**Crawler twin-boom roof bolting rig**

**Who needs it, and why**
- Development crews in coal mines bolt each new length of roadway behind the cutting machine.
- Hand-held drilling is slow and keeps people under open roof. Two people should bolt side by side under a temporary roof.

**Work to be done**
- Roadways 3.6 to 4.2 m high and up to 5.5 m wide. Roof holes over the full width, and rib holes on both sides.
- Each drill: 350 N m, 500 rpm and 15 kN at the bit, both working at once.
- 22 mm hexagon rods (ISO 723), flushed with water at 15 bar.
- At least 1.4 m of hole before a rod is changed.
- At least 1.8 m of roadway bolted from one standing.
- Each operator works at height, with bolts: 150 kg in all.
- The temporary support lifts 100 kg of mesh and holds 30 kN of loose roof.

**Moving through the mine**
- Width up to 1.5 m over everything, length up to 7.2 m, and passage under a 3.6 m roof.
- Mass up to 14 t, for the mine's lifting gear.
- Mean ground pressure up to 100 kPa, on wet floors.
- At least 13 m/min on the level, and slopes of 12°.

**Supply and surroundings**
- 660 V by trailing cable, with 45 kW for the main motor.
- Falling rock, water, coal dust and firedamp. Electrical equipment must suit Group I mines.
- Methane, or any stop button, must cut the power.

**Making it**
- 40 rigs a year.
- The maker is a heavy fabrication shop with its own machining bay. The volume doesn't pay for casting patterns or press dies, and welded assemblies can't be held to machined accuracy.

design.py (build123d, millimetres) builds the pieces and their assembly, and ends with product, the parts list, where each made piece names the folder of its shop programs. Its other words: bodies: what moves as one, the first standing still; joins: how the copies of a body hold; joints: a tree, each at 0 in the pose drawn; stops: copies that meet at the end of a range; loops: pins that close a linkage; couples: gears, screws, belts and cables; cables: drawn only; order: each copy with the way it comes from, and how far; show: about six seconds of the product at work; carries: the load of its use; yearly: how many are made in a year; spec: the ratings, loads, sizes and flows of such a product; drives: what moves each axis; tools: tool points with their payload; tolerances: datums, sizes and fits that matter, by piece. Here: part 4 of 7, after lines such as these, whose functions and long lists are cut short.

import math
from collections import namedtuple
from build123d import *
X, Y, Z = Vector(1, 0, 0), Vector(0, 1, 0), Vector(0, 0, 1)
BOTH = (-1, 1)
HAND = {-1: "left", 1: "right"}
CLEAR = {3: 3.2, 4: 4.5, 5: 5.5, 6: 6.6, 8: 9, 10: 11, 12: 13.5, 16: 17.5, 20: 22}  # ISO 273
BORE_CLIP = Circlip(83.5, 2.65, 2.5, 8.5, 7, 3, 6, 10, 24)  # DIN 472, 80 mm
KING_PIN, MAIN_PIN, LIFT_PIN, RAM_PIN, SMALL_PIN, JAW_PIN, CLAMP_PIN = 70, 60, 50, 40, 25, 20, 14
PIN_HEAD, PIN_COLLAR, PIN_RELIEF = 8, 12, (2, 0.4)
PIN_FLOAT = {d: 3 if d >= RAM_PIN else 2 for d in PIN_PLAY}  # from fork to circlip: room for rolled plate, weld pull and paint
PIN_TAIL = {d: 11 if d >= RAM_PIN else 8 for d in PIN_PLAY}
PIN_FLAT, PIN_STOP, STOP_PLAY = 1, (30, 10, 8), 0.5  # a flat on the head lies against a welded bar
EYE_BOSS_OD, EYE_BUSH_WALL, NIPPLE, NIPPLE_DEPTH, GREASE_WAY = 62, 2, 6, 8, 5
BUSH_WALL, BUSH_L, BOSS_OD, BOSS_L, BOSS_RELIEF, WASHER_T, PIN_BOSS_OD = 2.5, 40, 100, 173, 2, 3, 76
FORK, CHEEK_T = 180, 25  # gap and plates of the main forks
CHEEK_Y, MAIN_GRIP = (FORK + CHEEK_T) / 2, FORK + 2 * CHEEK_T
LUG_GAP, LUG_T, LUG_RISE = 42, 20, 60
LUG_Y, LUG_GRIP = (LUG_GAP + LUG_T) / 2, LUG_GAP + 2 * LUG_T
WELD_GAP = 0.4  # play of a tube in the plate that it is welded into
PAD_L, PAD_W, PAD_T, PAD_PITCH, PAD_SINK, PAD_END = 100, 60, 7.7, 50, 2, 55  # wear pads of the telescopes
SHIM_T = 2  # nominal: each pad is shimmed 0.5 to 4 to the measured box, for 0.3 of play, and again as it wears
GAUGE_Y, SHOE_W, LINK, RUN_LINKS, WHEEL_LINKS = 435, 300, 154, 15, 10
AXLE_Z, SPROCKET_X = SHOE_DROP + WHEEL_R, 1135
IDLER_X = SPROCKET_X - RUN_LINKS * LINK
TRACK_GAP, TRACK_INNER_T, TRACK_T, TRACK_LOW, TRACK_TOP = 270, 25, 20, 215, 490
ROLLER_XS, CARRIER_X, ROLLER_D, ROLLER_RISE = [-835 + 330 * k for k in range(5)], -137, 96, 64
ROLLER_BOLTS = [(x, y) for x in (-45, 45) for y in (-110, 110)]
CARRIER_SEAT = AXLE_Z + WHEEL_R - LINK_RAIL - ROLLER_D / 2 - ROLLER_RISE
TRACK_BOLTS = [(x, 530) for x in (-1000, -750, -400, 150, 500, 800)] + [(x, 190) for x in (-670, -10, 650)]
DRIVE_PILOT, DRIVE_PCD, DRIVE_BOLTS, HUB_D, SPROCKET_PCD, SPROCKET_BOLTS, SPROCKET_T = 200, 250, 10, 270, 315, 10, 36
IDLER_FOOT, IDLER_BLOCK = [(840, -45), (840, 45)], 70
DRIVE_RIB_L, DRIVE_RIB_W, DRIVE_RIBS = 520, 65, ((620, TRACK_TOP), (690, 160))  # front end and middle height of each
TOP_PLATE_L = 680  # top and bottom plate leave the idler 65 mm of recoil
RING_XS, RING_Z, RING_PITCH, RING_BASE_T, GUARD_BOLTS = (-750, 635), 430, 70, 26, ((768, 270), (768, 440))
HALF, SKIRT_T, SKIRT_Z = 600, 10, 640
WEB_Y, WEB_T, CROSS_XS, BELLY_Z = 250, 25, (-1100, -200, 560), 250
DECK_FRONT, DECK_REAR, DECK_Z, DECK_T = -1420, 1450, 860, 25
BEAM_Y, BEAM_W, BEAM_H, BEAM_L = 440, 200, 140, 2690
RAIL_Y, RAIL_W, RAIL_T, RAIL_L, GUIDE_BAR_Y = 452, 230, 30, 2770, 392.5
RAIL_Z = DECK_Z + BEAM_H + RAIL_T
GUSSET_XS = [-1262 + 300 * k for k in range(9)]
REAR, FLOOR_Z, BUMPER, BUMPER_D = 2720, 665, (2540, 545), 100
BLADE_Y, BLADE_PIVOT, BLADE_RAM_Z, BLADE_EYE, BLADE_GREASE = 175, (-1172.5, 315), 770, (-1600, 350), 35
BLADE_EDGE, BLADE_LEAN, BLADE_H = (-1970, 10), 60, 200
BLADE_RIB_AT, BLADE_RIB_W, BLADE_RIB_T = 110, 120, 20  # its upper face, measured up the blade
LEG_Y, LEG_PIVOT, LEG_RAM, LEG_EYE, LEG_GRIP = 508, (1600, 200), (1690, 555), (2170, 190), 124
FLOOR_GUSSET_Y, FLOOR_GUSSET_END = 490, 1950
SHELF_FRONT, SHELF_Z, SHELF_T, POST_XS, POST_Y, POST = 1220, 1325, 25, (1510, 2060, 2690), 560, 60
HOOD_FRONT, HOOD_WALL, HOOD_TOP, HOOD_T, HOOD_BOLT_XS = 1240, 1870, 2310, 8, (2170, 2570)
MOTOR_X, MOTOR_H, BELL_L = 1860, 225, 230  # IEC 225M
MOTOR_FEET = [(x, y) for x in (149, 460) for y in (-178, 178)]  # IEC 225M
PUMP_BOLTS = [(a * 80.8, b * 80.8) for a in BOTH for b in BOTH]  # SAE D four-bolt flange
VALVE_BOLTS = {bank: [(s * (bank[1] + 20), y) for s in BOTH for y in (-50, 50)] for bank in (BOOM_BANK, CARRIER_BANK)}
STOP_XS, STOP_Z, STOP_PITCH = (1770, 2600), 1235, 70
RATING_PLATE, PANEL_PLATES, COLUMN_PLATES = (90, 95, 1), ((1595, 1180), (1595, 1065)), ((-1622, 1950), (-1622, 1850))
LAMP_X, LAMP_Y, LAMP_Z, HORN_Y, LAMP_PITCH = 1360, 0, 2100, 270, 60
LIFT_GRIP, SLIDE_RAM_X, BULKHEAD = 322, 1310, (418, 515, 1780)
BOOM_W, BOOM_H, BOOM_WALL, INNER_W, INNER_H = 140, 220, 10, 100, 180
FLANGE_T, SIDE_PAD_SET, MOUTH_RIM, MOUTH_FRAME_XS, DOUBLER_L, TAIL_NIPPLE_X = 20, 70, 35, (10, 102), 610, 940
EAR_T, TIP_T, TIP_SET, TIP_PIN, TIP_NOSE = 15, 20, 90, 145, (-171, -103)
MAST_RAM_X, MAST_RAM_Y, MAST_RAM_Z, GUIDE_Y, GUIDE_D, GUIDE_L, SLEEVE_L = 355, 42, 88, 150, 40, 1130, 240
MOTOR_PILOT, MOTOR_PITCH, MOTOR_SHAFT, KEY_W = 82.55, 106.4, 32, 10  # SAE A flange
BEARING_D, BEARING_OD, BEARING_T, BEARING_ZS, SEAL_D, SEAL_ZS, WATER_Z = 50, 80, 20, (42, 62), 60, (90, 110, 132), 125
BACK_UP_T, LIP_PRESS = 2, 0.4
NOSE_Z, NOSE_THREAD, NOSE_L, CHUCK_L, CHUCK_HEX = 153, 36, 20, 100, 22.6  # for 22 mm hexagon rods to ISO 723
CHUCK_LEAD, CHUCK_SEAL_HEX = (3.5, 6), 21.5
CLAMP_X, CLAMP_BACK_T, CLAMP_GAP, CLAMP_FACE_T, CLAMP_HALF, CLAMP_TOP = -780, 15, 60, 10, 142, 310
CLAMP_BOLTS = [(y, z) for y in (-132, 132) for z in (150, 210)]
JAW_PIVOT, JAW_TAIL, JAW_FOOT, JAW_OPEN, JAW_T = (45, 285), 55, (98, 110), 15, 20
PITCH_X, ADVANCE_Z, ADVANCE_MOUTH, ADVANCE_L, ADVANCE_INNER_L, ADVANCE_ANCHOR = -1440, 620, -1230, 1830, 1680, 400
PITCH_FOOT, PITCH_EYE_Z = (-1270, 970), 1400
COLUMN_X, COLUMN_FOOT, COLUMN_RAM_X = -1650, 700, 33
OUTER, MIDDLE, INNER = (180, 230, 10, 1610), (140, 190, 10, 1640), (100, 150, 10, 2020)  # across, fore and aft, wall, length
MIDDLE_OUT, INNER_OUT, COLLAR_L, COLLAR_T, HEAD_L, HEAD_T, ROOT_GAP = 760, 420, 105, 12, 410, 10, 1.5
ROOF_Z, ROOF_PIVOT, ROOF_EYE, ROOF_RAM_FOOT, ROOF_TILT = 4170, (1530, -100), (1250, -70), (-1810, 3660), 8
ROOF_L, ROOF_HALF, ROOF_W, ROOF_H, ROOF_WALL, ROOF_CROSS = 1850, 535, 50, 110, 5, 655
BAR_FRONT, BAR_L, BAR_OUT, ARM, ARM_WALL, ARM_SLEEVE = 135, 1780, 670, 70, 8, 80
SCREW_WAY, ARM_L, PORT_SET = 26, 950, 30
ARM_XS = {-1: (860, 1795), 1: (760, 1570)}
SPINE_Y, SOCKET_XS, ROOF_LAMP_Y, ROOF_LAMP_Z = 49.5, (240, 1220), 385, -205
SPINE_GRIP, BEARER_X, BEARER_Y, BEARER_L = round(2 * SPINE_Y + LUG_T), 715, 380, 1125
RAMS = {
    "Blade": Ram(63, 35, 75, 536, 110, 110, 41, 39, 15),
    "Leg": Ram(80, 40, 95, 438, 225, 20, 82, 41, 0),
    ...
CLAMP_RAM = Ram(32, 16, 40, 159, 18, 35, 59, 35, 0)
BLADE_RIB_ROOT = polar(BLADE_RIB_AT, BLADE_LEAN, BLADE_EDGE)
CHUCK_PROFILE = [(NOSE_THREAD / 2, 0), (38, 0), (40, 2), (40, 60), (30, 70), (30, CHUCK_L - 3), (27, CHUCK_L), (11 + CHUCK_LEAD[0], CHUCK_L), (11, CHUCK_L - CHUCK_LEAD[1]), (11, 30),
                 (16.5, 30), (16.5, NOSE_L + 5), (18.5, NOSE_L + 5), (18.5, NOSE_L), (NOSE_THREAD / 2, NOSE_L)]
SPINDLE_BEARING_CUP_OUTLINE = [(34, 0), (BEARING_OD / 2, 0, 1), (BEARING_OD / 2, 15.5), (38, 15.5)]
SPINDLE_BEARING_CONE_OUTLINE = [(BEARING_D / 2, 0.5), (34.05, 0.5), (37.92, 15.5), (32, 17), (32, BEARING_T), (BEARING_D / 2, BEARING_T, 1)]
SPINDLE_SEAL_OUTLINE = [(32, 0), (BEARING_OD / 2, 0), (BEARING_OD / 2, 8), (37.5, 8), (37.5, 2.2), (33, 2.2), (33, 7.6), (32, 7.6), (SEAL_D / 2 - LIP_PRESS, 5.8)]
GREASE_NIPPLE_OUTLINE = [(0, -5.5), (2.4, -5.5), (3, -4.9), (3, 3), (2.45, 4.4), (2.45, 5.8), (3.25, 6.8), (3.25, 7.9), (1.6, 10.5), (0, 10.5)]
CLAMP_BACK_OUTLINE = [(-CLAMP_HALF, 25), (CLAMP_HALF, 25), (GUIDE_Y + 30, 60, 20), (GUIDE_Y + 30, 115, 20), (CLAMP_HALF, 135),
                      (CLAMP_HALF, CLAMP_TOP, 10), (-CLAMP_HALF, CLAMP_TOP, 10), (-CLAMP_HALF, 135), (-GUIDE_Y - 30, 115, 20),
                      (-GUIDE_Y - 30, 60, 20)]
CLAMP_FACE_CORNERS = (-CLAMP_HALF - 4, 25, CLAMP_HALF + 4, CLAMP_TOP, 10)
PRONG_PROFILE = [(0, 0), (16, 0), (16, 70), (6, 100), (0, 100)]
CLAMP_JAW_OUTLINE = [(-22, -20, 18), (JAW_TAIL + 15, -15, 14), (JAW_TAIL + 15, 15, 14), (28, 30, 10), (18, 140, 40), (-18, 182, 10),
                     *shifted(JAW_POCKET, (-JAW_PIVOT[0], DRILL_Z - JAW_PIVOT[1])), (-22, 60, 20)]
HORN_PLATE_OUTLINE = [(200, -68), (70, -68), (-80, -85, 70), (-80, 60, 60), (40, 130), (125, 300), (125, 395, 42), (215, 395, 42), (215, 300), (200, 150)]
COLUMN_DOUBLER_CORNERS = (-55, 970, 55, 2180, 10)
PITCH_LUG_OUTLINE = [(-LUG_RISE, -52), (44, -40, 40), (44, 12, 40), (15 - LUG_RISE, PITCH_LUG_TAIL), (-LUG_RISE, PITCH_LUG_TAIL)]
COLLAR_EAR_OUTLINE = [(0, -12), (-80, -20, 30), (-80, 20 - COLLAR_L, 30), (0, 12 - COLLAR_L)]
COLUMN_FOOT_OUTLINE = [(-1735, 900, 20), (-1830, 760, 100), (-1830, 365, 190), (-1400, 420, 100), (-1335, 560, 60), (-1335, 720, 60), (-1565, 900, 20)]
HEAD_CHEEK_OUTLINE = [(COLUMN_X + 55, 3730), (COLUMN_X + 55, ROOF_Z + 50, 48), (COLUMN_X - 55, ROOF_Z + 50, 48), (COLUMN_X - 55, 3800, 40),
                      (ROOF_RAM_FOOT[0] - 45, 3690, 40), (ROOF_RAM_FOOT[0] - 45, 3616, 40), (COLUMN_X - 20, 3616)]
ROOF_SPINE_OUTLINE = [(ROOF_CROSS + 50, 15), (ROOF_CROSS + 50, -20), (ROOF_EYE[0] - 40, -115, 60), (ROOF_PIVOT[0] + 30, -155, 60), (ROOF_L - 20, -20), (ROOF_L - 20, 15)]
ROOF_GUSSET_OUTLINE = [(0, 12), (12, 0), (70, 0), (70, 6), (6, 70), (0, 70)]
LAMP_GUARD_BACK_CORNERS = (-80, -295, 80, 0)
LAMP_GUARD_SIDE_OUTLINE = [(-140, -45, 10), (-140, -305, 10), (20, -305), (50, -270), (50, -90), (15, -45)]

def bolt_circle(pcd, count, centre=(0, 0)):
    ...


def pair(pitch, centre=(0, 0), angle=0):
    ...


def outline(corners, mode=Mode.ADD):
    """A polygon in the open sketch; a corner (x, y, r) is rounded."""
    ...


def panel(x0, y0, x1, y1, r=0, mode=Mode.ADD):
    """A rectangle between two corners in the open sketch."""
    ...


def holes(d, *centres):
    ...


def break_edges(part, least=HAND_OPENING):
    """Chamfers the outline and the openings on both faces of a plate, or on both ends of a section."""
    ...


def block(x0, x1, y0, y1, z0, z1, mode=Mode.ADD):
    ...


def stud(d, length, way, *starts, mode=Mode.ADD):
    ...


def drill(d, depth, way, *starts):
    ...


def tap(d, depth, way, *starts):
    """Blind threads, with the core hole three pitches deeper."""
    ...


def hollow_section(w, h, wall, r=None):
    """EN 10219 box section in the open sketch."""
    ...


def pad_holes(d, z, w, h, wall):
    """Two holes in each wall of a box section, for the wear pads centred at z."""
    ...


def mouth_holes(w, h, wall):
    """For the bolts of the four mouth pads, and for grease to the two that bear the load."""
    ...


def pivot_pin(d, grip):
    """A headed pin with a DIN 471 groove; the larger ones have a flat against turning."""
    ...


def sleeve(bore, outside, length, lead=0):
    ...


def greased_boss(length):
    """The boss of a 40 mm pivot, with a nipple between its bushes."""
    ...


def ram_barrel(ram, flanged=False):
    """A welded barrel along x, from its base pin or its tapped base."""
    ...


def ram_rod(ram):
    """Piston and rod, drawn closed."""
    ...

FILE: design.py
def make_chuck():
    # Takes a 22 mm hexagon rod; drilling tightens its thread, and a set screw locks it
    with BuildPart() as part:
        with BuildSketch(Plane.XZ):
            outline(CHUCK_PROFILE)
        revolve(axis=Axis.Z)
        with BuildSketch(Plane.XY.offset(30)):
            RegularPolygon(CHUCK_HEX / 2, 6, major_radius=False)
        extrude(amount=CHUCK_L, mode=Mode.SUBTRACT)
        drill(8, 25, -Y, (0, 40, 10))
    return part.part


def make_set_screw():
    with BuildPart() as part:
        stud(8, 20, -Z, (0, 0, 0))
        with BuildSketch():
            RegularPolygon(2, 6, major_radius=False)
        extrude(amount=-4, mode=Mode.SUBTRACT)
    return part.part


def make_spindle_bearing_cup():
    with BuildPart() as part:
        with BuildSketch(Plane.XZ):
            outline(SPINDLE_BEARING_CUP_OUTLINE)
        revolve(axis=Axis.Z)
    return part.part


def make_spindle_bearing_cone():
    with BuildPart() as part:
        with BuildSketch(Plane.XZ):
            outline(SPINDLE_BEARING_CONE_OUTLINE)
        revolve(axis=Axis.Z)
    return part.part


def make_spindle_nut():
    with BuildPart() as part:
        with BuildSketch():
            Circle(35)
            with PolarLocations(35, 4):
                Rectangle(5, 6, mode=Mode.SUBTRACT)
            holes(BEARING_D, (0, 0))
        extrude(amount=11)
    return part.part


def make_spindle_seal():
    with BuildPart() as part:
        with BuildSketch(Plane.XZ):
            outline(SPINDLE_SEAL_OUTLINE)
        revolve(axis=Axis.Z)
    return part.part


def make_seal_support():
    # Backs a water seal right down to the spindle
    with BuildPart() as part:
        with BuildSketch():
            Circle(BEARING_OD / 2 - 0.3)
            holes(SEAL_D + 1.2, (0, 0))
        extrude(amount=BACK_UP_T / 2, both=True)
    return part.part


def make_seal_circlip():
    with BuildPart() as part:
        outer = BORE_CLIP.groove / 2
        with BuildSketch():
            Circle(outer)
            holes(2 * (outer - 0.8 * BORE_CLIP.back), (0, -0.2 * BORE_CLIP.back))
            with Locations((0, -outer)):
                Rectangle(BORE_CLIP.gap + 2 * BORE_CLIP.wide, 2 * BORE_CLIP.lug)
                Rectangle(BORE_CLIP.gap, outer, mode=Mode.SUBTRACT)
            Circle(outer, mode=Mode.INTERSECT)
            holes(BORE_CLIP.hole, *pair(BORE_CLIP.gap + BORE_CLIP.wide, (0, BORE_CLIP.lug - BORE_CLIP.hole - outer)))
        extrude(amount=BORE_CLIP.thickness)
    return part.part


def make_chuck_seal():
    with BuildPart() as part:
        with BuildSketch():
            Circle(16.5)
            RegularPolygon(CHUCK_SEAL_HEX / 2, 6, major_radius=False, mode=Mode.SUBTRACT)
        extrude(amount=11.5)
    return part.part


def make_water_valve():
    with BuildPart() as part:
        stud(10, 10, -Z, (0, 0, 0))
        with BuildSketch():
            RegularPolygon(9.5, 6, major_radius=False)
        extrude(amount=10)
        stud(28, 45, Z, (0, 0, 10))
        drill(6, 65, Z, (0, 0, -10))
    return part.part


def make_grease_nipple():
    with BuildPart() as part:
        with BuildSketch(Plane.XZ):
            outline(GREASE_NIPPLE_OUTLINE)
        revolve(axis=Axis.Z)
        with BuildSketch():
            RegularPolygon(3.5, 6, major_radius=False, rotation=30)
        extrude(amount=3)
        drill(2, 0.5, Z, (0, 0, 10))
        with Locations((0, 0, 9.6)):
            Sphere(0.9)
        drill(2.5, 8.5, Z, (0, 0, -5.5))
    return part.part


def make_drill_motor():
    with BuildPart() as part:
        with BuildSketch():
            SlotOverall(134, 40)
            Circle(48)
            holes(CLEAR[12], *pair(MOTOR_PITCH))
        extrude(amount=-16)
        stud(MOTOR_PILOT, 6, Z, (0, 0, 0))
        stud(84, 80, -Z, (0, 0, 0))
        with BuildSketch(Plane.XY.offset(-80)):
            RectangleRounded(86, 104, 18)
        extrude(amount=-100)
        block(-35, 35, 40, 85, -175, -115)  # port block
        drill(MOTOR_SHAFT + 0.1, 100, -Z, (0, 0, 6))
        drill(60.2, 30.2, -Z, (0, 0, -89.9))
    return part.part


def make_drill_motor_shaft():
    with BuildPart() as part:
        stud(MOTOR_SHAFT - 0.04, 148, -Z, (0, 0, 58))
        stud(60, 30, -Z, (0, 0, -90))
        block(10, 19, 0.02 - KEY_W / 2, KEY_W / 2 - 0.02, 16, 54)  # key 10 x 8
    return part.part

def make_clamp_back():
    # Rear wall of the top plate; guide rods and extension cylinder screw to it
    with BuildPart() as part:
        with BuildSketch():
            outline(CLAMP_BACK_OUTLINE)
            holes(CLEAR[16], *pair(2 * GUIDE_Y, (0, MAST_RAM_Z)), (-MAST_RAM_Y, MAST_RAM_Z))
            holes(JAW_PIN, *pair(2 * JAW_PIVOT[0], (0, JAW_PIVOT[1])))
            holes(CLAMP_PIN, *pair(2 * JAW_FOOT[0], (0, JAW_FOOT[1])))
        extrude(amount=CLAMP_BACK_T / 2, both=True)
        break_edges(part)
    return part.part


def make_clamp_face():
    # Front wall of the top plate
    with BuildPart() as part:
        with BuildSketch():
            panel(*CLAMP_FACE_CORNERS)
            holes(CLEAR[10], *CLAMP_BOLTS)
            holes(JAW_PIN, *pair(2 * JAW_PIVOT[0], (0, JAW_PIVOT[1])))
            holes(CLAMP_PIN, *pair(2 * JAW_FOOT[0], (0, JAW_FOOT[1])))
        extrude(amount=CLAMP_FACE_T / 2, both=True)
    return part.part


def make_clamp_side():
    # Spaces the walls of the top plate
    with BuildPart() as part:
        with BuildSketch(Plane.YZ):
            Rectangle(20, CLAMP_GAP)
        extrude(amount=120)
        tap(10, 20, -Z, *[(z - 120, 0, CLAMP_GAP / 2) for _, z in CLAMP_BOLTS[:2]])
    return part.part


def make_clamp_bottom():
    # Closes the top plate; the clamp's hoses enter here
    with BuildPart() as part:
        with BuildSketch():
            Rectangle(CLAMP_GAP, 2 * CLAMP_HALF)
            holes(38, (0, 0))
        extrude(amount=10 / 2, both=True)
    return part.part


def make_prong():
    # Bites the rock and steadies the mast
    with BuildPart() as part:
        with BuildSketch(Plane.XZ):
            outline(PRONG_PROFILE)
        revolve(axis=Axis.Z)
    return part.part


def make_clamp_jaw():
    # Guides the rod, and holds it while another is added
    with BuildPart() as part:
        with BuildSketch():
            outline(CLAMP_JAW_OUTLINE)
            holes(JAW_PIN, (0, 0))
            holes(CLAMP_PIN, (JAW_TAIL, 0))
        extrude(amount=JAW_T / 2, both=True)
    return part.part


def make_jaw_spacer():
    return sleeve(JAW_PIN, 30, (CLAMP_GAP - JAW_T - 1) / 2)


def make_clamp_cylinder_barrel():
    with BuildPart() as part:
        stud(40, 95, X, (20, 0, 0))
        stud(28, CLAMP_GAP - 1, Y, (0, (1 - CLAMP_GAP) / 2, 0))
        block(0, 22, -12, 12, -10, 10)
        drill(CLAMP_PIN, CLAMP_GAP, Y, (0, -CLAMP_GAP / 2, 0))
        drill(32, 38, X, (55, 0, 0))
        drill(16.1, 25, X, (90, 0, 0))
    return part.part


def make_clamp_cylinder_rod():
    with BuildPart() as part:
        stud(31.9, 20, X, (55, 0, 0))
        stud(16, 75, X, (55, 0, 0))
        block(126, CLAMP_RAM.closed, -17.5, 17.5, -12, 12)
        stud(24, 35, Y, (CLAMP_RAM.closed, -17.5, 0))
        block(135, 180, -10.5, 10.5, -15, 15, Mode.SUBTRACT)
        drill(CLAMP_PIN, 35, Y, (CLAMP_RAM.closed, -17.5, 0))
    return part.part


# ---------------------------------------------------------------- roof support
def make_advance_sleeve():
    # Lies along the middle of the frame
    with BuildPart() as part:
        with BuildSketch():
            hollow_section(BOOM_W, BOOM_H, BOOM_WALL)
        extrude(amount=ADVANCE_L)
        break_edges(part)
        mouth_holes(BOOM_W, BOOM_H, BOOM_WALL)
        drill(RAM_PIN, BOOM_W, X, (-BOOM_W / 2, 0, ADVANCE_ANCHOR - ADVANCE_MOUTH))
    return part.part


def make_advance_beam_flange():
    # Top and bottom of the welded beam that pushes the column forward
    with BuildPart() as part:
        with BuildSketch():
            panel(0, -INNER_W / 2, ADVANCE_INNER_L, INNER_W / 2)
            holes(8, *pair(PAD_PITCH, (ADVANCE_INNER_L - PAD_END, 0)))
        extrude(amount=FLANGE_T / 2, both=True)
    return part.part


def make_advance_beam_web():
    with BuildPart() as part:
        with BuildSketch():
            panel(0, FLANGE_T - INNER_H / 2, ADVANCE_INNER_L, INNER_H / 2 - FLANGE_T)
            holes(8, *pair(PAD_PITCH, (ADVANCE_INNER_L - PAD_END - SIDE_PAD_SET, 0)))
            holes(RAM_PIN, (TIP_PIN - TIP_SET, 0))
        extrude(amount=BOOM_WALL / 2, both=True)
    return part.part


def make_horn_plate():
    # Carries the column's pivot and the foot of its pitch cylinder
    with BuildPart() as part:
        with BuildSketch():
            outline(HORN_PLATE_OUTLINE)
            holes(BOSS_OD + WELD_GAP, (0, 0))
            holes(RAM_PIN, (TIP_PIN, 0), (PITCH_FOOT[0] - PITCH_X, PITCH_FOOT[1] - ADVANCE_Z))
        extrude(amount=TIP_T / 2, both=True)
    return part.part


def make_outer_column():
    # Drawn from its mouth
    with BuildPart() as part:
        with BuildSketch():
            hollow_section(*OUTER[:3])
        extrude(amount=OUTER[3])
        break_edges(part)
        mouth_holes(*OUTER[:3])
    return part.part


def make_column_doubler():
    # Stiffens the column's front face
    with BuildPart() as part:
        with BuildSketch():
            panel(*COLUMN_DOUBLER_CORNERS)
        extrude(amount=10 / 2, both=True)
        break_edges(part)
    return part.part


def make_pitch_lug():
    # A pair takes the pitch cylinder's rod; the long foot lies across its line of thrust and spreads that over the column's wall
    with BuildPart() as part:
        with BuildSketch():
            outline(PITCH_LUG_OUTLINE)
            holes(RAM_PIN, (0, 0))
        extrude(amount=LUG_T / 2, both=True)
        break_edges(part)
    return part.part


def make_column_base():
    # The lower column cylinder stands on it
    with BuildPart() as part:
        with BuildSketch():
            RectangleRounded(OUTER[1] - 6, OUTER[0] - 6, 17)
            holes(CLEAR[16], (-COLUMN_RAM_X, 0))
            holes(36, (45, 0))  # hose way and drain
        extrude(amount=20 / 2, both=True)
    return part.part


def make_column_foot():
    # The round-nosed plates on which the column pitches
    with BuildPart() as part:
        with BuildSketch():
            outline(COLUMN_FOOT_OUTLINE)
            holes(MAIN_PIN, (PITCH_X, ADVANCE_Z))
        extrude(amount=CHEEK_T / 2, both=True)
        break_edges(part)
    return part.part


def make_middle_column():
    # Drawn from its mouth
    with BuildPart() as part:
        with BuildSketch():
            hollow_section(*MIDDLE[:3])
        extrude(amount=MIDDLE[3])
        break_edges(part)
        mouth_holes(*MIDDLE[:3])
        pad_holes(8, MIDDLE[3] - PAD_END, *MIDDLE[:3])
    return part.part


def make_collar_face():
    # Front and back of the collar at the middle column's mouth; laid on as plates, it fits any tube
    with BuildPart() as part:
        with BuildSketch():
            panel(0, -MIDDLE[0] / 2 - COLLAR_T, COLLAR_L, MIDDLE[0] / 2 + COLLAR_T)
            holes(CLEAR[8], *pair(PAD_PITCH, (PAD_END, 0)))
            holes(NIPPLE, (PAD_END, 0))
        extrude(amount=COLLAR_T / 2, both=True)
    return part.part


def make_collar_side():
    # Lies between the faces of the collar
    with BuildPart() as part:
        with BuildSketch():
            panel(0, ROOT_GAP - MIDDLE[1] / 2, COLLAR_L, MIDDLE[1] / 2 - ROOT_GAP)
            holes(CLEAR[8], *pair(PAD_PITCH, (PAD_END, 0)))
        extrude(amount=COLLAR_T / 2, both=True)
    return part.part


def make_collar_ear():
    # The middle column is slung by a pair of these
    with BuildPart() as part:
        with BuildSketch():
            outline(COLLAR_EAR_OUTLINE)
            holes(SMALL_PIN, (-50, -COLLAR_L / 2))
        extrude(amount=EAR_T / 2, both=True)
    return part.part


def make_middle_base():
    # Carries the barrels of both column cylinders
    with BuildPart() as part:
        with BuildSketch():
            RectangleRounded(MIDDLE[1], MIDDLE[0], 2 * MIDDLE[2])
            holes(63, (-COLUMN_RAM_X, 0))
            holes(10, *pair(88, (-COLUMN_RAM_X, 0), 90))
            holes(CLEAR[16], (COLUMN_RAM_X, 0))
        extrude(amount=20 / 2, both=True)
    return part.part


def make_inner_column():
    # Drawn from its head
    with BuildPart() as part:
        with BuildSketch():
            hollow_section(*INNER[:3])
        extrude(amount=INNER[3])
        break_edges(part)
        pad_holes(8, INNER[3] - PAD_END, *INNER[:3])
    return part.part


def make_head_face():
    # Front and back of the inner column's head
    with BuildPart() as part:
        with BuildSketch():
            panel(0, -INNER[0] / 2 - HEAD_T, HEAD_L, INNER[0] / 2 + HEAD_T)
        extrude(amount=HEAD_T / 2, both=True)
        break_edges(part)
    return part.part


def make_head_side():
    # Lies between the faces of the head, under a cheek
    with BuildPart() as part:
        with BuildSketch():
            panel(0, ROOT_GAP - INNER[1] / 2, HEAD_L, INNER[1] / 2 - ROOT_GAP)
        extrude(amount=HEAD_T / 2, both=True)
        break_edges(part)
    return part.part


def make_column_cap():
    # The upper column cylinder pushes under it
    with BuildPart() as part:
        with BuildSketch():
            RectangleRounded(INNER[1] + 4, INNER[0] + 4, 12)
            holes(CLEAR[16], (COLUMN_RAM_X, 0))
            holes(36, (-40, 0))  # hose way
        extrude(amount=20 / 2, both=True)
    return part.part


def make_head_cheek():
    # Carries the roof frame's pivot and the foot of its cylinder
    with BuildPart() as part:
        with BuildSketch():
            outline(HEAD_CHEEK_OUTLINE)
            holes(RAM_PIN, (COLUMN_X, ROOF_Z), ROOF_RAM_FOOT)
        extrude(amount=LUG_T / 2, both=True)
        break_edges(part)
    return part.part


def make_roof_spine():
    # Ties the four sleeves to the pivot
    with BuildPart() as part:
        with BuildSketch():
            outline(ROOF_SPINE_OUTLINE)
            holes(EYE_BOSS_OD + WELD_GAP, ROOF_PIVOT)
            holes(RAM_PIN, ROOF_EYE)
        extrude(amount=LUG_T / 2, both=True)
        break_edges(part)
    return part.part


def make_roof_boss():
    return greased_boss(SPINE_GRIP)


def make_roof_bearer():
    # Lies on the sleeves and meets the roof first, so that the setting force stays off the side bars
    with BuildPart() as part:
        with BuildSketch():
            hollow_section(ARM_SLEEVE, ARM_SLEEVE, 6)
        extrude(amount=BEARER_L)
        break_edges(part)
    return part.part


def make_left_roof_rail():
    # The left side bar's arms pass through it
    with BuildPart() as part:
        with BuildSketch():
            hollow_section(ROOF_W, ROOF_H, ROOF_WALL)
        extrude(amount=ROOF_L)
        break_edges(part)
        with BuildSketch(Plane.ZY):
            for x in ARM_XS[-1]:
                panel(x - ARM / 2 - 1, -ARM / 2 - 1, x + ARM / 2 + 1, ARM / 2 + 1, 10)
        extrude(amount=ROOF_W, both=True, mode=Mode.SUBTRACT)
        drill(CLEAR[16], ROOF_WALL, -X, (ROOF_W / 2, 0, ARM_XS[1][0]))
        drill(SCREW_WAY, ROOF_WALL, X, (-ROOF_W / 2, 0, ARM_XS[1][0]))  # way in for the cylinder's screw
    return part.part


def make_right_roof_rail():
    # The right side bar's arms pass through it
    with BuildPart() as part:
        with BuildSketch():
            hollow_section(ROOF_W, ROOF_H, ROOF_WALL)
        extrude(amount=ROOF_L)
        break_edges(part)
        with BuildSketch(Plane.ZY):
            for x in ARM_XS[1]:
                panel(x - ARM / 2 - 1, -ARM / 2 - 1, x + ARM / 2 + 1, ARM / 2 + 1, 10)
        extrude(amount=ROOF_W, both=True, mode=Mode.SUBTRACT)
        drill(CLEAR[16], ROOF_WALL, X, (-ROOF_W / 2, 0, ARM_XS[-1][0]))
        drill(SCREW_WAY, ROOF_WALL, -X, (ROOF_W / 2, 0, ARM_XS[-1][0]))  # way in for the cylinder's screw
    return part.part


def make_roof_cross_bar():
    # Runs from rail to rail
    with BuildPart() as part:
        with BuildSketch():
            hollow_section(ROOF_W, ROOF_H, ROOF_WALL)
        extrude(amount=2 * (ROOF_HALF - ROOF_W))
        break_edges(part)
        drill(7, ROOF_WALL, Y, (0, -ROOF_H / 2, 60))  # vent
    return part.part


def make_roof_centre_bar():
    # Halves the frame's front bay
    with BuildPart() as part:
        with BuildSketch():
            hollow_section(ROOF_W, ROOF_H, ROOF_WALL)
        extrude(amount=ROOF_CROSS - 1.5 * ROOF_W)
        break_edges(part)
        drill(7, ROOF_WALL, Y, (0, -ROOF_H / 2, 100))  # vent
    return part.part


def make_roof_gusset():
    # Braces a corner of the front bay
    with BuildPart() as part:
        with BuildSketch():
            outline(ROOF_GUSSET_OUTLINE)
        extrude(amount=8 / 2, both=True)
    return part.part


def make_roof_sleeve():
    # A side bar's arm slides in it, greased
    with BuildPart() as part:
        with BuildSketch(Plane.YZ):
            hollow_section(ARM_SLEEVE, ARM_SLEEVE, 4, 12)
        extrude(amount=2 * (ROOF_HALF - ROOF_W))
        drill(22, 4, Z, *[(x, 0, -ARM_SLEEVE / 2) for x in (PORT_SET, 2 * (ROOF_HALF - ROOF_W) - PORT_SET)])  # hose way and drain
    return part.part


def make_tube_cap():
    # Closes a rail or a side bar
    with BuildPart() as part:
        with BuildSketch():
            RectangleRounded(ROOF_W - 2, ROOF_H - 2, 9)
        extrude(amount=4 / 2, both=True)
    return part.part


def make_mesh_socket():
    # Takes the hook that holds the mesh
    with BuildPart() as part:
        with BuildSketch(Plane.YZ):
            hollow_section(60, 60, 5)
        extrude(amount=50)
    return part.part


def make_left_side_bar():
    # Widens the roof frame
    with BuildPart() as part:
        with BuildSketch():
            hollow_section(ROOF_W, ROOF_H, ROOF_WALL)
        extrude(amount=BAR_L)
        break_edges(part)
        drill(CLEAR[16], ROOF_WALL, -X, (ROOF_W / 2, 0, ARM_XS[-1][0] - BAR_FRONT))
        drill(SCREW_WAY, ROOF_WALL, X, (-ROOF_W / 2, 0, ARM_XS[-1][0] - BAR_FRONT))  # way in for the cylinder's screw
    return part.part


def make_right_side_bar():
    # Widens the roof frame
    with BuildPart() as part:
        with BuildSketch():
            hollow_section(ROOF_W, ROOF_H, ROOF_WALL)
        extrude(amount=BAR_L)
        break_edges(part)
        drill(CLEAR[16], ROOF_WALL, X, (-ROOF_W / 2, 0, ARM_XS[1][0] - BAR_FRONT))
        drill(SCREW_WAY, ROOF_WALL, -X, (ROOF_W / 2, 0, ARM_XS[1][0] - BAR_FRONT))  # way in for the cylinder's screw
    return part.part


def make_side_bar_arm():
    # Slides in a roof sleeve
    with BuildPart() as part:
        with BuildSketch(Plane.YZ):
            hollow_section(ARM, ARM, ARM_WALL)
        extrude(amount=ARM_L)
    return part.part


def make_lamp_guard_back():
    # Hangs under the roof frame and carries its lamp
    with BuildPart() as part:
        with BuildSketch():
            panel(*LAMP_GUARD_BACK_CORNERS)
            holes(CLEAR[8], *pair(LAMP_PITCH, (0, ROOF_LAMP_Z)))
            holes(22, (0, ROOF_LAMP_Z))
        extrude(amount=HOOD_T / 2, both=True)
    return part.part


def make_lamp_guard_side():
    # Shields the lamp
    with BuildPart() as part:
        with BuildSketch():
            outline(LAMP_GUARD_SIDE_OUTLINE)
        extrude(amount=6 / 2, both=True)
    return part.part


def make_lamp_guard_floor():
    # Shields the lamp from below
    with BuildPart() as part:
        with BuildSketch():
            Rectangle(120, 160)
        extrude(amount=6 / 2, both=True)
    return part.part


# ---------------------------------------------------------------- cylinders and pins
def make_advance_cylinder_barrel():
    return ram_barrel(RAMS["Advance"])


def make_advance_cylinder_rod():
    return ram_rod(RAMS["Advance"])


def make_blade_cylinder_barrel():
    return ram_barrel(RAMS["Blade"])


def make_blade_cylinder_rod():
    return ram_rod(RAMS["Blade"])


def make_extension_cylinder_barrel():
    return ram_barrel(RAMS["Extension"])


def make_extension_cylinder_rod():
    return ram_rod(RAMS["Extension"])


def make_feed_cylinder_barrel():
    return ram_barrel(RAMS["Feed"])


def make_feed_cylinder_rod():
    return ram_rod(RAMS["Feed"])


def make_leg_cylinder_barrel():
    return ram_barrel(RAMS["Leg"])


def make_leg_cylinder_rod():
    return ram_rod(RAMS["Leg"])


def make_levelling_cylinder_barrel():
    return ram_barrel(RAMS["Levelling"])


def make_levelling_cylinder_rod():
    return ram_rod(RAMS["Levelling"])


def make_lift_cylinder_barrel():
    return ram_barrel(RAMS["Lift"])


def make_lift_cylinder_rod():
    return ram_rod(RAMS["Lift"])


def make_lower_column_cylinder_barrel():
    return ram_barrel(RAMS["Lower column"], flanged=True)


def make_lower_column_cylinder_rod():
    return ram_rod(RAMS["Lower column"])


def make_pitch_cylinder_barrel():
    return ram_barrel(RAMS["Pitch"])


def make_pitch_cylinder_rod():
    return ram_rod(RAMS["Pitch"])


def make_roof_cylinder_barrel():
    return ram_barrel(RAMS["Roof"])


def make_roof_cylinder_rod():
    return ram_rod(RAMS["Roof"])


def make_side_bar_cylinder_barrel():
    return ram_barrel(RAMS["Side bar"])


def make_side_bar_cylinder_rod():
    return ram_rod(RAMS["Side bar"])


def make_slide_cylinder_barrel():
    return ram_barrel(RAMS["Slide"])


def make_slide_cylinder_rod():
    return ram_rod(RAMS["Slide"])


def make_swing_cylinder_barrel():
    return ram_barrel(RAMS["Swing"])


def make_swing_cylinder_rod():
    return ram_rod(RAMS["Swing"])


def make_telescope_cylinder_barrel():
    return ram_barrel(RAMS["Telescope"])


def make_telescope_cylinder_rod():
    return ram_rod(RAMS["Telescope"])


def make_upper_column_cylinder_barrel():
    return ram_barrel(RAMS["Upper column"])


def make_upper_column_cylinder_rod():
    return ram_rod(RAMS["Upper column"])


def make_pin_14x35():
    return pivot_pin(14, 35)


def make_pin_14x85():
    return pivot_pin(14, 85)


def make_pin_20x85():
    return pivot_pin(20, 85)


def make_pin_25x36():
    return pivot_pin(25, 36)


def make_pin_25x110():
    return pivot_pin(25, 110)


def make_pin_40x80():
    return pivot_pin(40, 80)


def make_pin_40x82():
    return pivot_pin(40, 82)


def make_pin_40x119():
    return pivot_pin(40, 119)


def make_pin_40x124():
    return pivot_pin(40, 124)


def make_pin_40x140():
    return pivot_pin(40, 140)


def make_pin_40x160():
    return pivot_pin(40, 160)


def make_pin_40x230():
    return pivot_pin(40, 230)


def make_pin_50x82():
    return pivot_pin(50, 82)


def make_pin_50x322():
    return pivot_pin(50, 322)


def make_pin_60x230():
    return pivot_pin(60, 230)


def make_pin_70x405():
    return pivot_pin(70, 405)


# ---------------------------------------------------------------- where the pieces go, and in what order
places, frames, benches, bodies = {}, {}, {}, {"chassis": []}
joins, joints, stops, loops, couples, drives, groups, asides, cables = ([] for _ in range(9))


def side(y, x=0, z=0):
    """For a plate drawn in side view."""
    return Pos(x, y, z) * Rot(90, 0, 0)


def cross(x, y=0, z=0, hand=1):
    """For a plate drawn in end view."""
    return Location(Plane((x, y, z), Y * hand, X * hand))


def run(start, way, up=Z):
    """For a length of stock."""
    return Location(Plane(start, way, up))


def aim(at, axis, across=None):
    """For a round piece or a unit on its flange."""
    return Location(Plane(origin=at, x_dir=across, z_dir=axis))


def point(frame, *at):
    return (frame * Pos(*at)).position


def heading(frame, way):
    return point(frame, *way) - frame.position


def numbers(vector):
    return [round(v, 5) for v in vector]


class Bench:
    """A sub-assembly. Each call places copies in its frame, and notes their body, their joins and their step of assembly."""

    def __init__(self, name, body, frame=Location()):
        self.name, self.body, self.frame, self.steps = name, body, frame, []
        frames.setdefault(body, frame)

    def copy(self, piece, place, body=None):
        places.setdefault(piece, []).append(self.frame * place)
        name = f"{piece}-{len(places[piece])}"
        bodies.setdefault(body or self.body, []).append(name)
        benches[name] = self
        return name

    def step(self, names, way):
        """way: where the copies come from, a list of moves from their place outward, or a word for how they are laid."""
        if isinstance(way, str):
            self.steps.append({"put": names, "in_place": way})
        elif isinstance(way, list):
            self.steps.append({"put": names, "path": [numbers(heading(self.frame, move)) for move in way]})
        else:
            self.steps.append({"put": names, "from": numbers(heading(self.frame, way).normalized()), "travel": round(max(way.length, 300))})

    def put(self, piece, place, way, weld=(), press=(), body=None):
        name = self.copy(piece, place, body)
        self.step([name], way)
        joins.extend([name, other, kind] for kind, others in (("weld", weld), ("press", press)) for other in others)
        return name

    def unit(self, way, *parts):
        names = [self.copy(*part) for part in parts]
        self.step(names, way)
        return names

    def screws(self, piece, way, seats, body=None, singly=False, further=5, then=()):
        names = [self.copy(piece, aim(seat, way), body) for seat in seats]
        for some in [[name] for name in names] if singly else [names]:
            self.step(some, [way * (int(piece.rpartition("x")[2]) + further), *then])

    def pin(self, d, grip, middle, way, body=None, further=2, then=(), stop=None, piece=None):
        """A pin from the side that way points to, and its shims and circlip from the other. stop: the plate under its head, and the side of its flat."""
        head = Vector(middle) + way * (grip / 2)
        self.put(piece or f"Pin {d}x{grip}", aim(head, -way, stop and stop[1]), [way * (grip + PIN_TAIL[d] + further)], body=body)
        for ring, rise in (("Shim ring", 0), ("Circlip", PIN_FLOAT[d] + 0.05)):
            self.put(f"{ring} {d}", aim(head - way * (grip + rise), -way, stop and stop[1]), [way * (-PIN_TAIL[d] - further), *then], body=body)
        if stop:
            self.pin_stop(d, head, way, body or self.body, *stop)

    def pin_stop(self, d, head, way, body, piece, toward):
        """The bar beside a pin's head. It is welded on right after the plate that carries it."""
        def remoteness(name):
            at = (places[piece][int(name.rpartition("-")[2]) - 1].inverse() * self.frame * Pos(head)).position
            return round(abs(at.Z)), at.length

        plate = min((name for name in bodies[body] if name.rpartition("-")[0] == piece), key=remoteness)
        middle = head + toward * (d / 2 + PIN_FLAT + STOP_PLAY + PIN_STOP[1] / 2) + way * (PIN_STOP[2] / 2)
        self.put("Pin stop", aim(middle, way, toward.cross(way)), [way * 20], [plate], body=body)
        step, steps = self.steps.pop(), benches[plate].steps
        steps.insert(1 + next(k for k, earlier in enumerate(steps) if plate in earlier["put"]), step)
        for aside in (aside for aside in asides if plate in aside):
            aside[step["put"][0]] = aside[plate]

    def nipple(self, at, way, body=None):
        self.put("Grease nipple", aim(at, way), [way * 12], body=body)

    def bushes(self, piece, boss, middle, axis, length):
        for s in BOTH:
            self.put(piece, aim(Vector(middle) + axis * (s * length / 2), axis * -s), axis * s, press=[boss])

    def pivot(self, middle, way, pin_way, body, cheek):
        """Thrust washers and pin of a boss in its fork."""
        self.unit([way * 130], *[("Thrust washer", Pos(middle) * side(s * (FORK - WASHER_T - 0.5) / 2), body) for s in BOTH])
        self.pin(MAIN_PIN, MAIN_GRIP, middle, pin_way, body, stop=(cheek, -Z))

    def mouth_pads(self, tube, w, h, wall, drawn_out=None, collar=0, wide=()):
        """Four shimmed pads inside the mouth of the box placed at tube. A closed telescope is drawn out for them. wide: the sides that take wide pads."""
        for way, half in ((Y, w / 2), (-Y, w / 2), (Z, h / 2), (-Z, h / 2)):
            shim, pad = ("Wide pad shim", "Wide mouth pad") if way in wide else ("Pad shim", "Mouth pad")
            for piece, depth in ((shim, SHIM_T / 2), (pad, SHIM_T)):
                self.put(piece, tube * aim(X * PAD_END + way * (half - wall - depth), -way, X), [heading(tube, X * -(PAD_END + PAD_L / 2 + 2)), heading(tube, way * 35)])
                if drawn_out:
                    self.steps[-1]["aside"] = {name: numbers(heading(self.frame * tube, X * -150)) for name in bodies[drawn_out]}
                    asides.append(self.steps[-1]["aside"])
            self.screws(f"Hex bolt M8x{18 + collar}", heading(tube, way), [point(tube, X * (PAD_END + s * PAD_PITCH / 2) + way * (half + collar)) for s in BOTH])
        for way in (Z, -Z):
            self.nipple(point(tube, X * PAD_END + way * (h / 2 + collar)), heading(tube, way))

    def tail_pads(self, tube, length, w, h, side_set=0, wide=()):
        """Four shimmed pads on the tail of the box placed at tube."""
        end = length - PAD_END
        for way, half, x in ((Y, w / 2, end - side_set), (-Y, w / 2, end - side_set), (Z, h / 2, end), (-Z, h / 2, end)):
            shim, pad = ("Wide pad shim", "Wide tail pad") if way in wide else ("Pad shim", "Tail pad")
            for piece, rise in ((shim, SHIM_T / 2), (pad, SHIM_T)):
                self.put(piece, tube * aim(X * x + way * (half + rise), way, X), heading(tube, way))
            self.screws("Sunk screw M8x16", heading(tube, way), [point(tube, X * (x + s * PAD_PITCH / 2) + way * (half + SHIM_T + PAD_T - PAD_SINK)) for s in BOTH])

    def jacket(self, kind, box, tube, w, h, t):
        """Four plates welded round the end of the box placed at tube: its two sides and its two faces."""
        return [[self.put(f"{kind} {piece}", tube * aim(way * (s * (across + t) / 2), way * s, X), heading(tube, way * s), [box]) for s in BOTH]
                for piece, way, across in (("side", Y, w), ("face", Z, h))]

    def inner_box(self, kind, length, tip_plate, wide=()):
        """The welded box of an inner boom or of the advance beam, with its pivot and pads."""
        flanges = [self.put(f"{kind} flange", Pos(TIP_SET, 0, (FLANGE_T - INNER_H) / 2), Z)]
        webs = [self.put(f"{kind} web", side(k * (INNER_W - BOOM_WALL) / 2, TIP_SET), Z, flanges) for k in BOTH]
        self.put(f"{kind} flange", Pos(TIP_SET, 0, (INNER_H - FLANGE_T) / 2), Z, webs)
        plates = [self.put(tip_plate, side(k * (INNER_W + TIP_T) / 2), Y * k, [web]) for k, web in zip(BOTH, webs)]
        self.bushes("Main bush", self.put("Pivot boss", side(BOSS_L / 2), Y, plates), (0, 0, 0), Y, BOSS_L)
        self.tail_pads(Pos(TIP_SET, 0, 0), length, INNER_W, INNER_H, SIDE_PAD_SET, wide)

    def fit(self, other, way):
        groups.append({"group": other.name, "steps": other.steps})
        self.step(["@" + other.name], way)

    def joint(self, name, kind, on, moves, at, axis, travel=None, **more):
        joints.append({"name": name, "type": kind, "on": on, "moves": moves, "at": numbers(point(self.frame, *at)), "axis": numbers(heading(self.frame, axis)), **({"range": list(travel)} if travel else {}), **more})

    def cylinder(self, kind, foot, head, axis, way, barrel_body, rod_body):
        """A cylinder from foot to head, its eyes along axis."""
        line = Vector(head) - Vector(foot)
        place = run(foot, line, line.cross(axis))
        out = line.length - RAMS.get(kind, CLAMP_RAM).closed
        return self.unit(way, (f"{kind} cylinder barrel", place, barrel_body), (f"{kind} cylinder rod", place * Pos(out, 0, 0), rod_body))

    def linkage(self, name, kind, on, foot, moves, head, axis, way):
        """A cylinder that swings on its pins between two bodies."""
        barrel, rod, line, ram = f"{name} barrel", f"{name} rod", Vector(head) - Vector(foot), RAMS.get(kind, CLAMP_RAM)
        self.joint(barrel, "hinge", on, barrel, foot, axis)
        self.joint(rod, "slide", barrel, rod, head, line.normalized(), (ram.closed - line.length, ram.closed + ram.stroke - line.length))
        frames[barrel] = self.frame * run(foot, line, line.cross(axis))
        loops.append({"between": [rod, moves], "at": numbers(point(self.frame, *head)), "axis": numbers(heading(self.frame, axis))})
        return self.cylinder(kind, foot, head, axis, way, barrel, rod)


def drive(joint, by, rated, speed, ends=()):
    """Rated at 180 bar unless a lower setting is noted; the relief valves open a sixth higher. A slide ends where the piston does."""
    drives.append({"joint": joint, "by": by, "rated": rated, "peak": round(rated * 210 / 180), "speed": speed, "brake": True})
    stops.extend({"joint": joint, "at": end, "between": by} for end in ends)


def xz(spot, y=0):
    return Vector(spot[0], y, spot[1])


def weld_main_frame(rig):
    belly = rig.put("Belly plate", Pos(0, 0, BELLY_Z - 10), Z)
    plates = [rig.put("Frame cross plate", cross(x), Z, [belly]) for x in CROSS_XS]
    tube = rig.put("Advance sleeve", Pos(ADVANCE_MOUTH, 0, ADVANCE_Z), X * -ADVANCE_L, plates)
    rig.put("Mouth frame", cross(ADVANCE_MOUTH + MOUTH_FRAME_XS[0], 0, ADVANCE_Z), -X, [tube])
    rig.put("Box doubler", Pos(CROSS_XS[1] - 40 - DOUBLER_L, 0, ADVANCE_Z + (BOOM_H + EAR_T) / 2), Z, [tube])
    for s in BOTH:
        for y in (BLADE_Y - LUG_Y, BLADE_Y + LUG_Y):
            for z in (BLADE_PIVOT[1], BLADE_RAM_Z):
                rig.put("Lug", side(s * y, BLADE_PIVOT[0], z) * Rot(0, 0, 90), -X, plates[:1])
    webs = [rig.put("Frame web", side(s * (WEB_Y + WEB_T / 2)), Y * s, [belly, *plates]) for s in BOTH]
    deck = rig.put("Deck", Pos(0, 0, DECK_Z - DECK_T / 2), Z, [*webs, plates[0]])
    floor = rig.put("Rear floor", Pos(0, 0, (FLOOR_Z + SKIRT_Z) / 2), X, webs)
    step = rig.put("Step plate", cross(DECK_REAR + 10), X, [floor, deck, *webs])
    bumper = rig.put("Bumper", run(xz(BUMPER, SKIRT_T - HALF), Y), Y * 2 * HALF, webs)
    for s in BOTH:
        rig.put("Bumper cap", side(s * (HALF - SKIRT_T / 2), *BUMPER), Y * s, [bumper])
        rig.put("Skirt", side(s * (HALF - SKIRT_T / 2)), Y * s, [deck])
        beam = rig.put("Rail beam", Pos(DECK_FRONT, s * BEAM_Y, DECK_Z + BEAM_H / 2), Z, [deck])
        for x in GUSSET_XS:
            rig.put("Rail gusset", cross(x, s * (BEAM_Y + BEAM_W / 2), DECK_Z, s), Y * s, [deck, beam])
        rail = rig.put("Slide rail", Pos(DECK_FRONT, s * RAIL_Y, RAIL_Z - RAIL_T / 2), Z, [beam])
        rig.put("Guide bar", Pos(DECK_FRONT + 20, s * GUIDE_BAR_Y, RAIL_Z + 17.5), Z, [rail])
        rig.put("Lug", side(s * LUG_Y, SLIDE_RAM_X, DECK_Z + LUG_RISE), Z, [deck])
        cheeks = [rig.put("Leg bracket", side(s * LEG_Y + k * (LEG_GRIP - LUG_T) / 2), -Z, [floor]) for k in BOTH]
        rig.put("Leg bracket web", cross(1505, s * LEG_Y), Z * -500, cheeks)
        rig.put("Floor gusset", side(s * FLOOR_GUSSET_Y), Z, [floor, step])
        for x in POST_XS:
            rig.put("Housing post", run((x, s * POST_Y, FLOOR_Z), Z, Y * s), Z, [floor])


def fit_blade(rig):
    blade = Bench("blade", "blade")
    face = blade.put("Blade", Pos(xz(BLADE_EDGE)) * Rot(0, -BLADE_LEAN, 0) * Pos(0, 0, 10), Z)
    rib = blade.put("Blade rib", Pos(xz(BLADE_RIB_ROOT)) * Rot(0, 90 - BLADE_LEAN, 0) * Pos(0, 0, -BLADE_RIB_T / 2), X, [face])
    arms = [blade.put("Blade arm", side(s * BLADE_Y), X, [face, rib]) for s in BOTH]
    for s, arm in zip(BOTH, arms):
        blade.put("Blade wing", side(s * (HALF - 7.5)), Y * s, [face, rib])
        for k in BOTH:
            blade.put("Blade lug", side(s * BLADE_Y + k * 30, *BLADE_EYE), Z, [arm])
    for s, arm in zip(BOTH, arms):
        blade.put("Pivot bush", aim(xz(BLADE_PIVOT, s * (BLADE_Y + BUSH_L / 2)), Y * -s), Y * s, press=[arm])
    rig.fit(blade, X * -600)
    rig.joint("blade", "hinge", "chassis", "blade", xz(BLADE_PIVOT), Y, (-8, 10))
    for s in BOTH:
        foot, head = Vector(BLADE_PIVOT[0], s * BLADE_Y, BLADE_RAM_Z), xz(BLADE_EYE, s * BLADE_Y)
        rig.pin(RAM_PIN, LUG_GRIP, xz(BLADE_PIVOT, s * BLADE_Y), Y * -s, stop=("Lug", X), piece="Blade pin")
        rig.nipple(xz(BLADE_PIVOT, s * (BLADE_Y - LUG_GRIP / 2 - PIN_HEAD)), Y * -s)
        ram = rig.linkage(f"{HAND[s]} blade", "Blade", "chassis", foot, "blade", head, Y, X * -400)
        rig.pin(RAM_PIN, LUG_GRIP, foot, Y * -s, stop=("Lug", X))
        rig.pin(RAM_PIN, 80, head, Y * -s, "blade", stop=("Blade lug", -Z))
    drive("blade", ram, 22000, 5)


def fit_leg(rig, s):
    name, y = f"{HAND[s]} leg", s * LEG_Y
    leg = Bench(name, name, Pos(0, y, 0))
    foot = leg.put("Leg foot", Pos(0, 0, 6), Z)
    plates = [leg.put("Leg plate", side(k * LUG_Y), Z, [foot]) for k in BOTH]
    leg.put("Leg spacer", cross(1740), Z, plates)
    leg.bushes("Pivot bush", leg.put("Leg boss", aim(xz(LEG_PIVOT, -LUG_GRIP / 2), Y, Z), Y, plates), xz(LEG_PIVOT), Y, LUG_GRIP)
    leg.nipple(xz(LEG_PIVOT) + Z * (EYE_BOSS_OD / 2), Z)
    rig.fit(leg, X)
    rig.pin(RAM_PIN, LEG_GRIP, xz(LEG_PIVOT, y), Y * s, stop=("Leg bracket", Z))
    rig.joint(name, "hinge", "chassis", name, xz(LEG_PIVOT, y), -Y, (-10, 26))
    drive(name, rig.linkage(name, "Leg", "chassis", xz(LEG_RAM, y), name, xz(LEG_EYE, y), Y, [Vector(100, 0, 20), Vector(130, 0, 0), Y * (s * 300)]), 30000, 4)
    rig.pin(RAM_PIN, LEG_GRIP, xz(LEG_RAM, y), Y * s, stop=("Leg bracket", Z))
    rig.pin(RAM_PIN, LUG_GRIP, xz(LEG_EYE, y), Y * s, name, stop=("Leg plate", X))

def fit_track(rig, s):
    hand, out = HAND[s], Y * s
    unit = Bench(f"{hand} track unit", "chassis", Pos(0, s * GAUGE_Y, 0))
    inner = unit.put("Track inner plate", side(-s * (TRACK_GAP + TRACK_INNER_T) / 2), Z)
    flats = [unit.put("Track bottom plate", Pos(0, 0, TRACK_LOW + TRACK_T / 2), out, [inner]), unit.put("Carrier seat", Pos(CARRIER_X, 0, CARRIER_SEAT - TRACK_T / 2), out, [inner])]
    flats += [unit.put("Track top plate", Pos(CARRIER_X + k * (105 + TOP_PLATE_L / 2), 0, TRACK_TOP - TRACK_T), out, [inner]) for k in BOTH]
    for (x, z), seats in zip(DRIVE_RIBS, ([inner, flats[-1]], [inner])):
        unit.put("Drive rib", run((x, -s * TRACK_GAP / 2, z), X, Z * s), out, seats)
    outer = unit.put("Track outer plate", side(s * (TRACK_GAP + TRACK_T) / 2), out, flats)
    for plate, k in ((inner, -s), (outer, s)):
        for up in BOTH:
            unit.put("Idler guide", Pos(-1275, k * (TRACK_GAP / 2 - 20), AXLE_Z + up * (IDLER_BLOCK / 2 + 15.5)), -X, [plate])
    sprocket, idler, hub = f"{hand} track", f"{hand} idler", aim((SPROCKET_X, 0, AXLE_Z), out, X)
    wheel, _ = unit.unit(X * -1100, ("Idler", aim((IDLER_X, 0, AXLE_Z), out, X), idler), ("Idler yoke", Pos(IDLER_X, 0, AXLE_Z)))
    unit.screws("Hex bolt M16x45", -Z, [(IDLER_X + x, y, TRACK_LOW) for x, y in IDLER_FOOT])
    motor = unit.unit(out * 500, ("Travel motor", hub), ("Travel hub", hub, sprocket))
    unit.screws("Cap screw M16x45", -out, [point(hub, x, y, -TRACK_GAP / 2 - TRACK_INNER_T) for x, y in bolt_circle(DRIVE_PCD, DRIVE_BOLTS)])
    teeth = unit.put("Sprocket", hub, out, body=sprocket)
    unit.screws("Cap screw M16x60", out, [point(hub, x, y, SPROCKET_T / 2) for x, y in bolt_circle(SPROCKET_PCD, SPROCKET_BOLTS)], sprocket)
    for k, seat in enumerate([Pos(x, 0, TRACK_LOW) for x in ROLLER_XS] + [Pos(CARRIER_X, 0, CARRIER_SEAT) * Rot(180, 0, 0)], 1):
        roller, axle, way = f"{hand} roller {k}", seat * Pos(0, 0, -ROLLER_RISE), heading(seat, -Z)
        unit.unit(way, ("Roller axle", seat), ("Roller shell", axle, roller))
        unit.screws("Cap screw M12x40", way, [point(seat, x, y, -22) for x, y in ROLLER_BOLTS])
        unit.joint(roller, "hinge", "chassis", roller, axle.position, -Y)
    for x in RING_XS:
        seat = aim((x, s * (TRACK_GAP / 2 + TRACK_T), RING_Z), out, X * -s)
        unit.put("Lifting ring", seat, out)
        unit.screws("Unpainted cap screw M16x45", out, [point(seat, u, v, RING_BASE_T) for u, v in pair(RING_PITCH, (0, 25))])
    rig.fit(unit, out * 600)
    rig.screws("Hex bolt M20x50", out, [(x, s * (GAUGE_Y - TRACK_GAP / 2), z) for x, z in TRACK_BOLTS], further=320)
    chain = rig.put("Track chain", unit.frame, "wound")
    guard = s * (GAUGE_Y + TRACK_GAP / 2 + TRACK_T + SKIRT_T / 2)
    rig.put("Sprocket guard", side(guard), out)
    rig.screws("Hex bolt M10x25", out, [xz(spot, guard + s * SKIRT_T / 2) for spot in GUARD_BOLTS])
    unit.joint(sprocket, "hinge", "chassis", sprocket, hub.position, -Y)
    unit.joint(idler, "hinge", "chassis", idler, (IDLER_X, 0, AXLE_Z), -Y)
    couples.append({"follows": idler, "drive": sprocket, "between": [wheel, teeth], "belt": chain})
    drive(sprocket, motor, 10000, 58)


def fit_stop_button(bench, seat):
    bench.put("Stop button", seat, heading(seat, Z))
    bench.screws("Cap screw M5x16", heading(seat, Z), [point(seat, u, v, 8) for u, v in pair(STOP_PITCH, angle=90)])


def fit_rating_plates(bench, host, y, spots):
    for spot in spots:
        joins.append([bench.put("Rating plate", side(y - RATING_PLATE[2] / 2, *spot), -Y), host, "glue"])


def fit_valve_bank(bench, piece, bank, seat, way):
    bench.put(piece, seat, way)
    bench.screws("Hex bolt M10x25", Z, [point(seat, x, y, 15) for x, y in VALVE_BOLTS[bank]])


def fit_from_behind(bench, piece, seat, way, plate=HOOD_T, pitch=LAMP_PITCH):
    """A lamp, horn, sensor, valve or socket, screwed through the plate that it sits on."""
    bench.put(piece, seat, way)
    bench.screws("Cap screw M8x20", heading(seat, -Z), [point(seat, u, v, -plate) for u, v in pair(pitch)])


def fit_pump_set(rig):
    pumps = Bench("pump set", "chassis", Pos(MOTOR_X, 0, FLOOR_Z + MOTOR_H))
    motor = pumps.unit(Z, ("Pump motor", Pos()), ("Pump motor rotor", Pos(), "pump shaft"))
    coupling = pumps.put("Coupling", Pos(), -X, press=motor[1:], body="pump shaft")  # two keyed hubs and their spider as one copy
    pumps.put("Bell housing", Pos(), -X)
    pumps.screws("Unpainted cap screw M16x45", X, [(20, y, z) for y, z in bolt_circle(400, 8)], singly=True)
    _, shaft = pumps.unit(-X, ("Pump", Pos(-BELL_L, 0, 0)), ("Pump shaft", Pos(-BELL_L, 0, 0), "pump shaft"))
    joins.append([shaft, coupling, "press"])
    pumps.screws("Cap screw M20x45", -X, [(-BELL_L - 22, y, z) for y, z in PUMP_BOLTS])
    pumps.joint("pump shaft", "hinge", "chassis", "pump shaft", (0, 0, 0), X)
    drives.append({"joint": "pump shaft", "by": motor, "rated": 290, "peak": 640, "speed": 8880})
    rig.fit(pumps, Z * 700)
    rig.screws("Hex bolt M16x70", -Z, [(MOTOR_X + x, y, SKIRT_Z) for x, y in MOTOR_FEET])
    for x, y in MOTOR_FEET:
        rig.put("Nut M16", Pos(MOTOR_X + x, y, FLOOR_Z + 28), [Z * 20, Y * y])
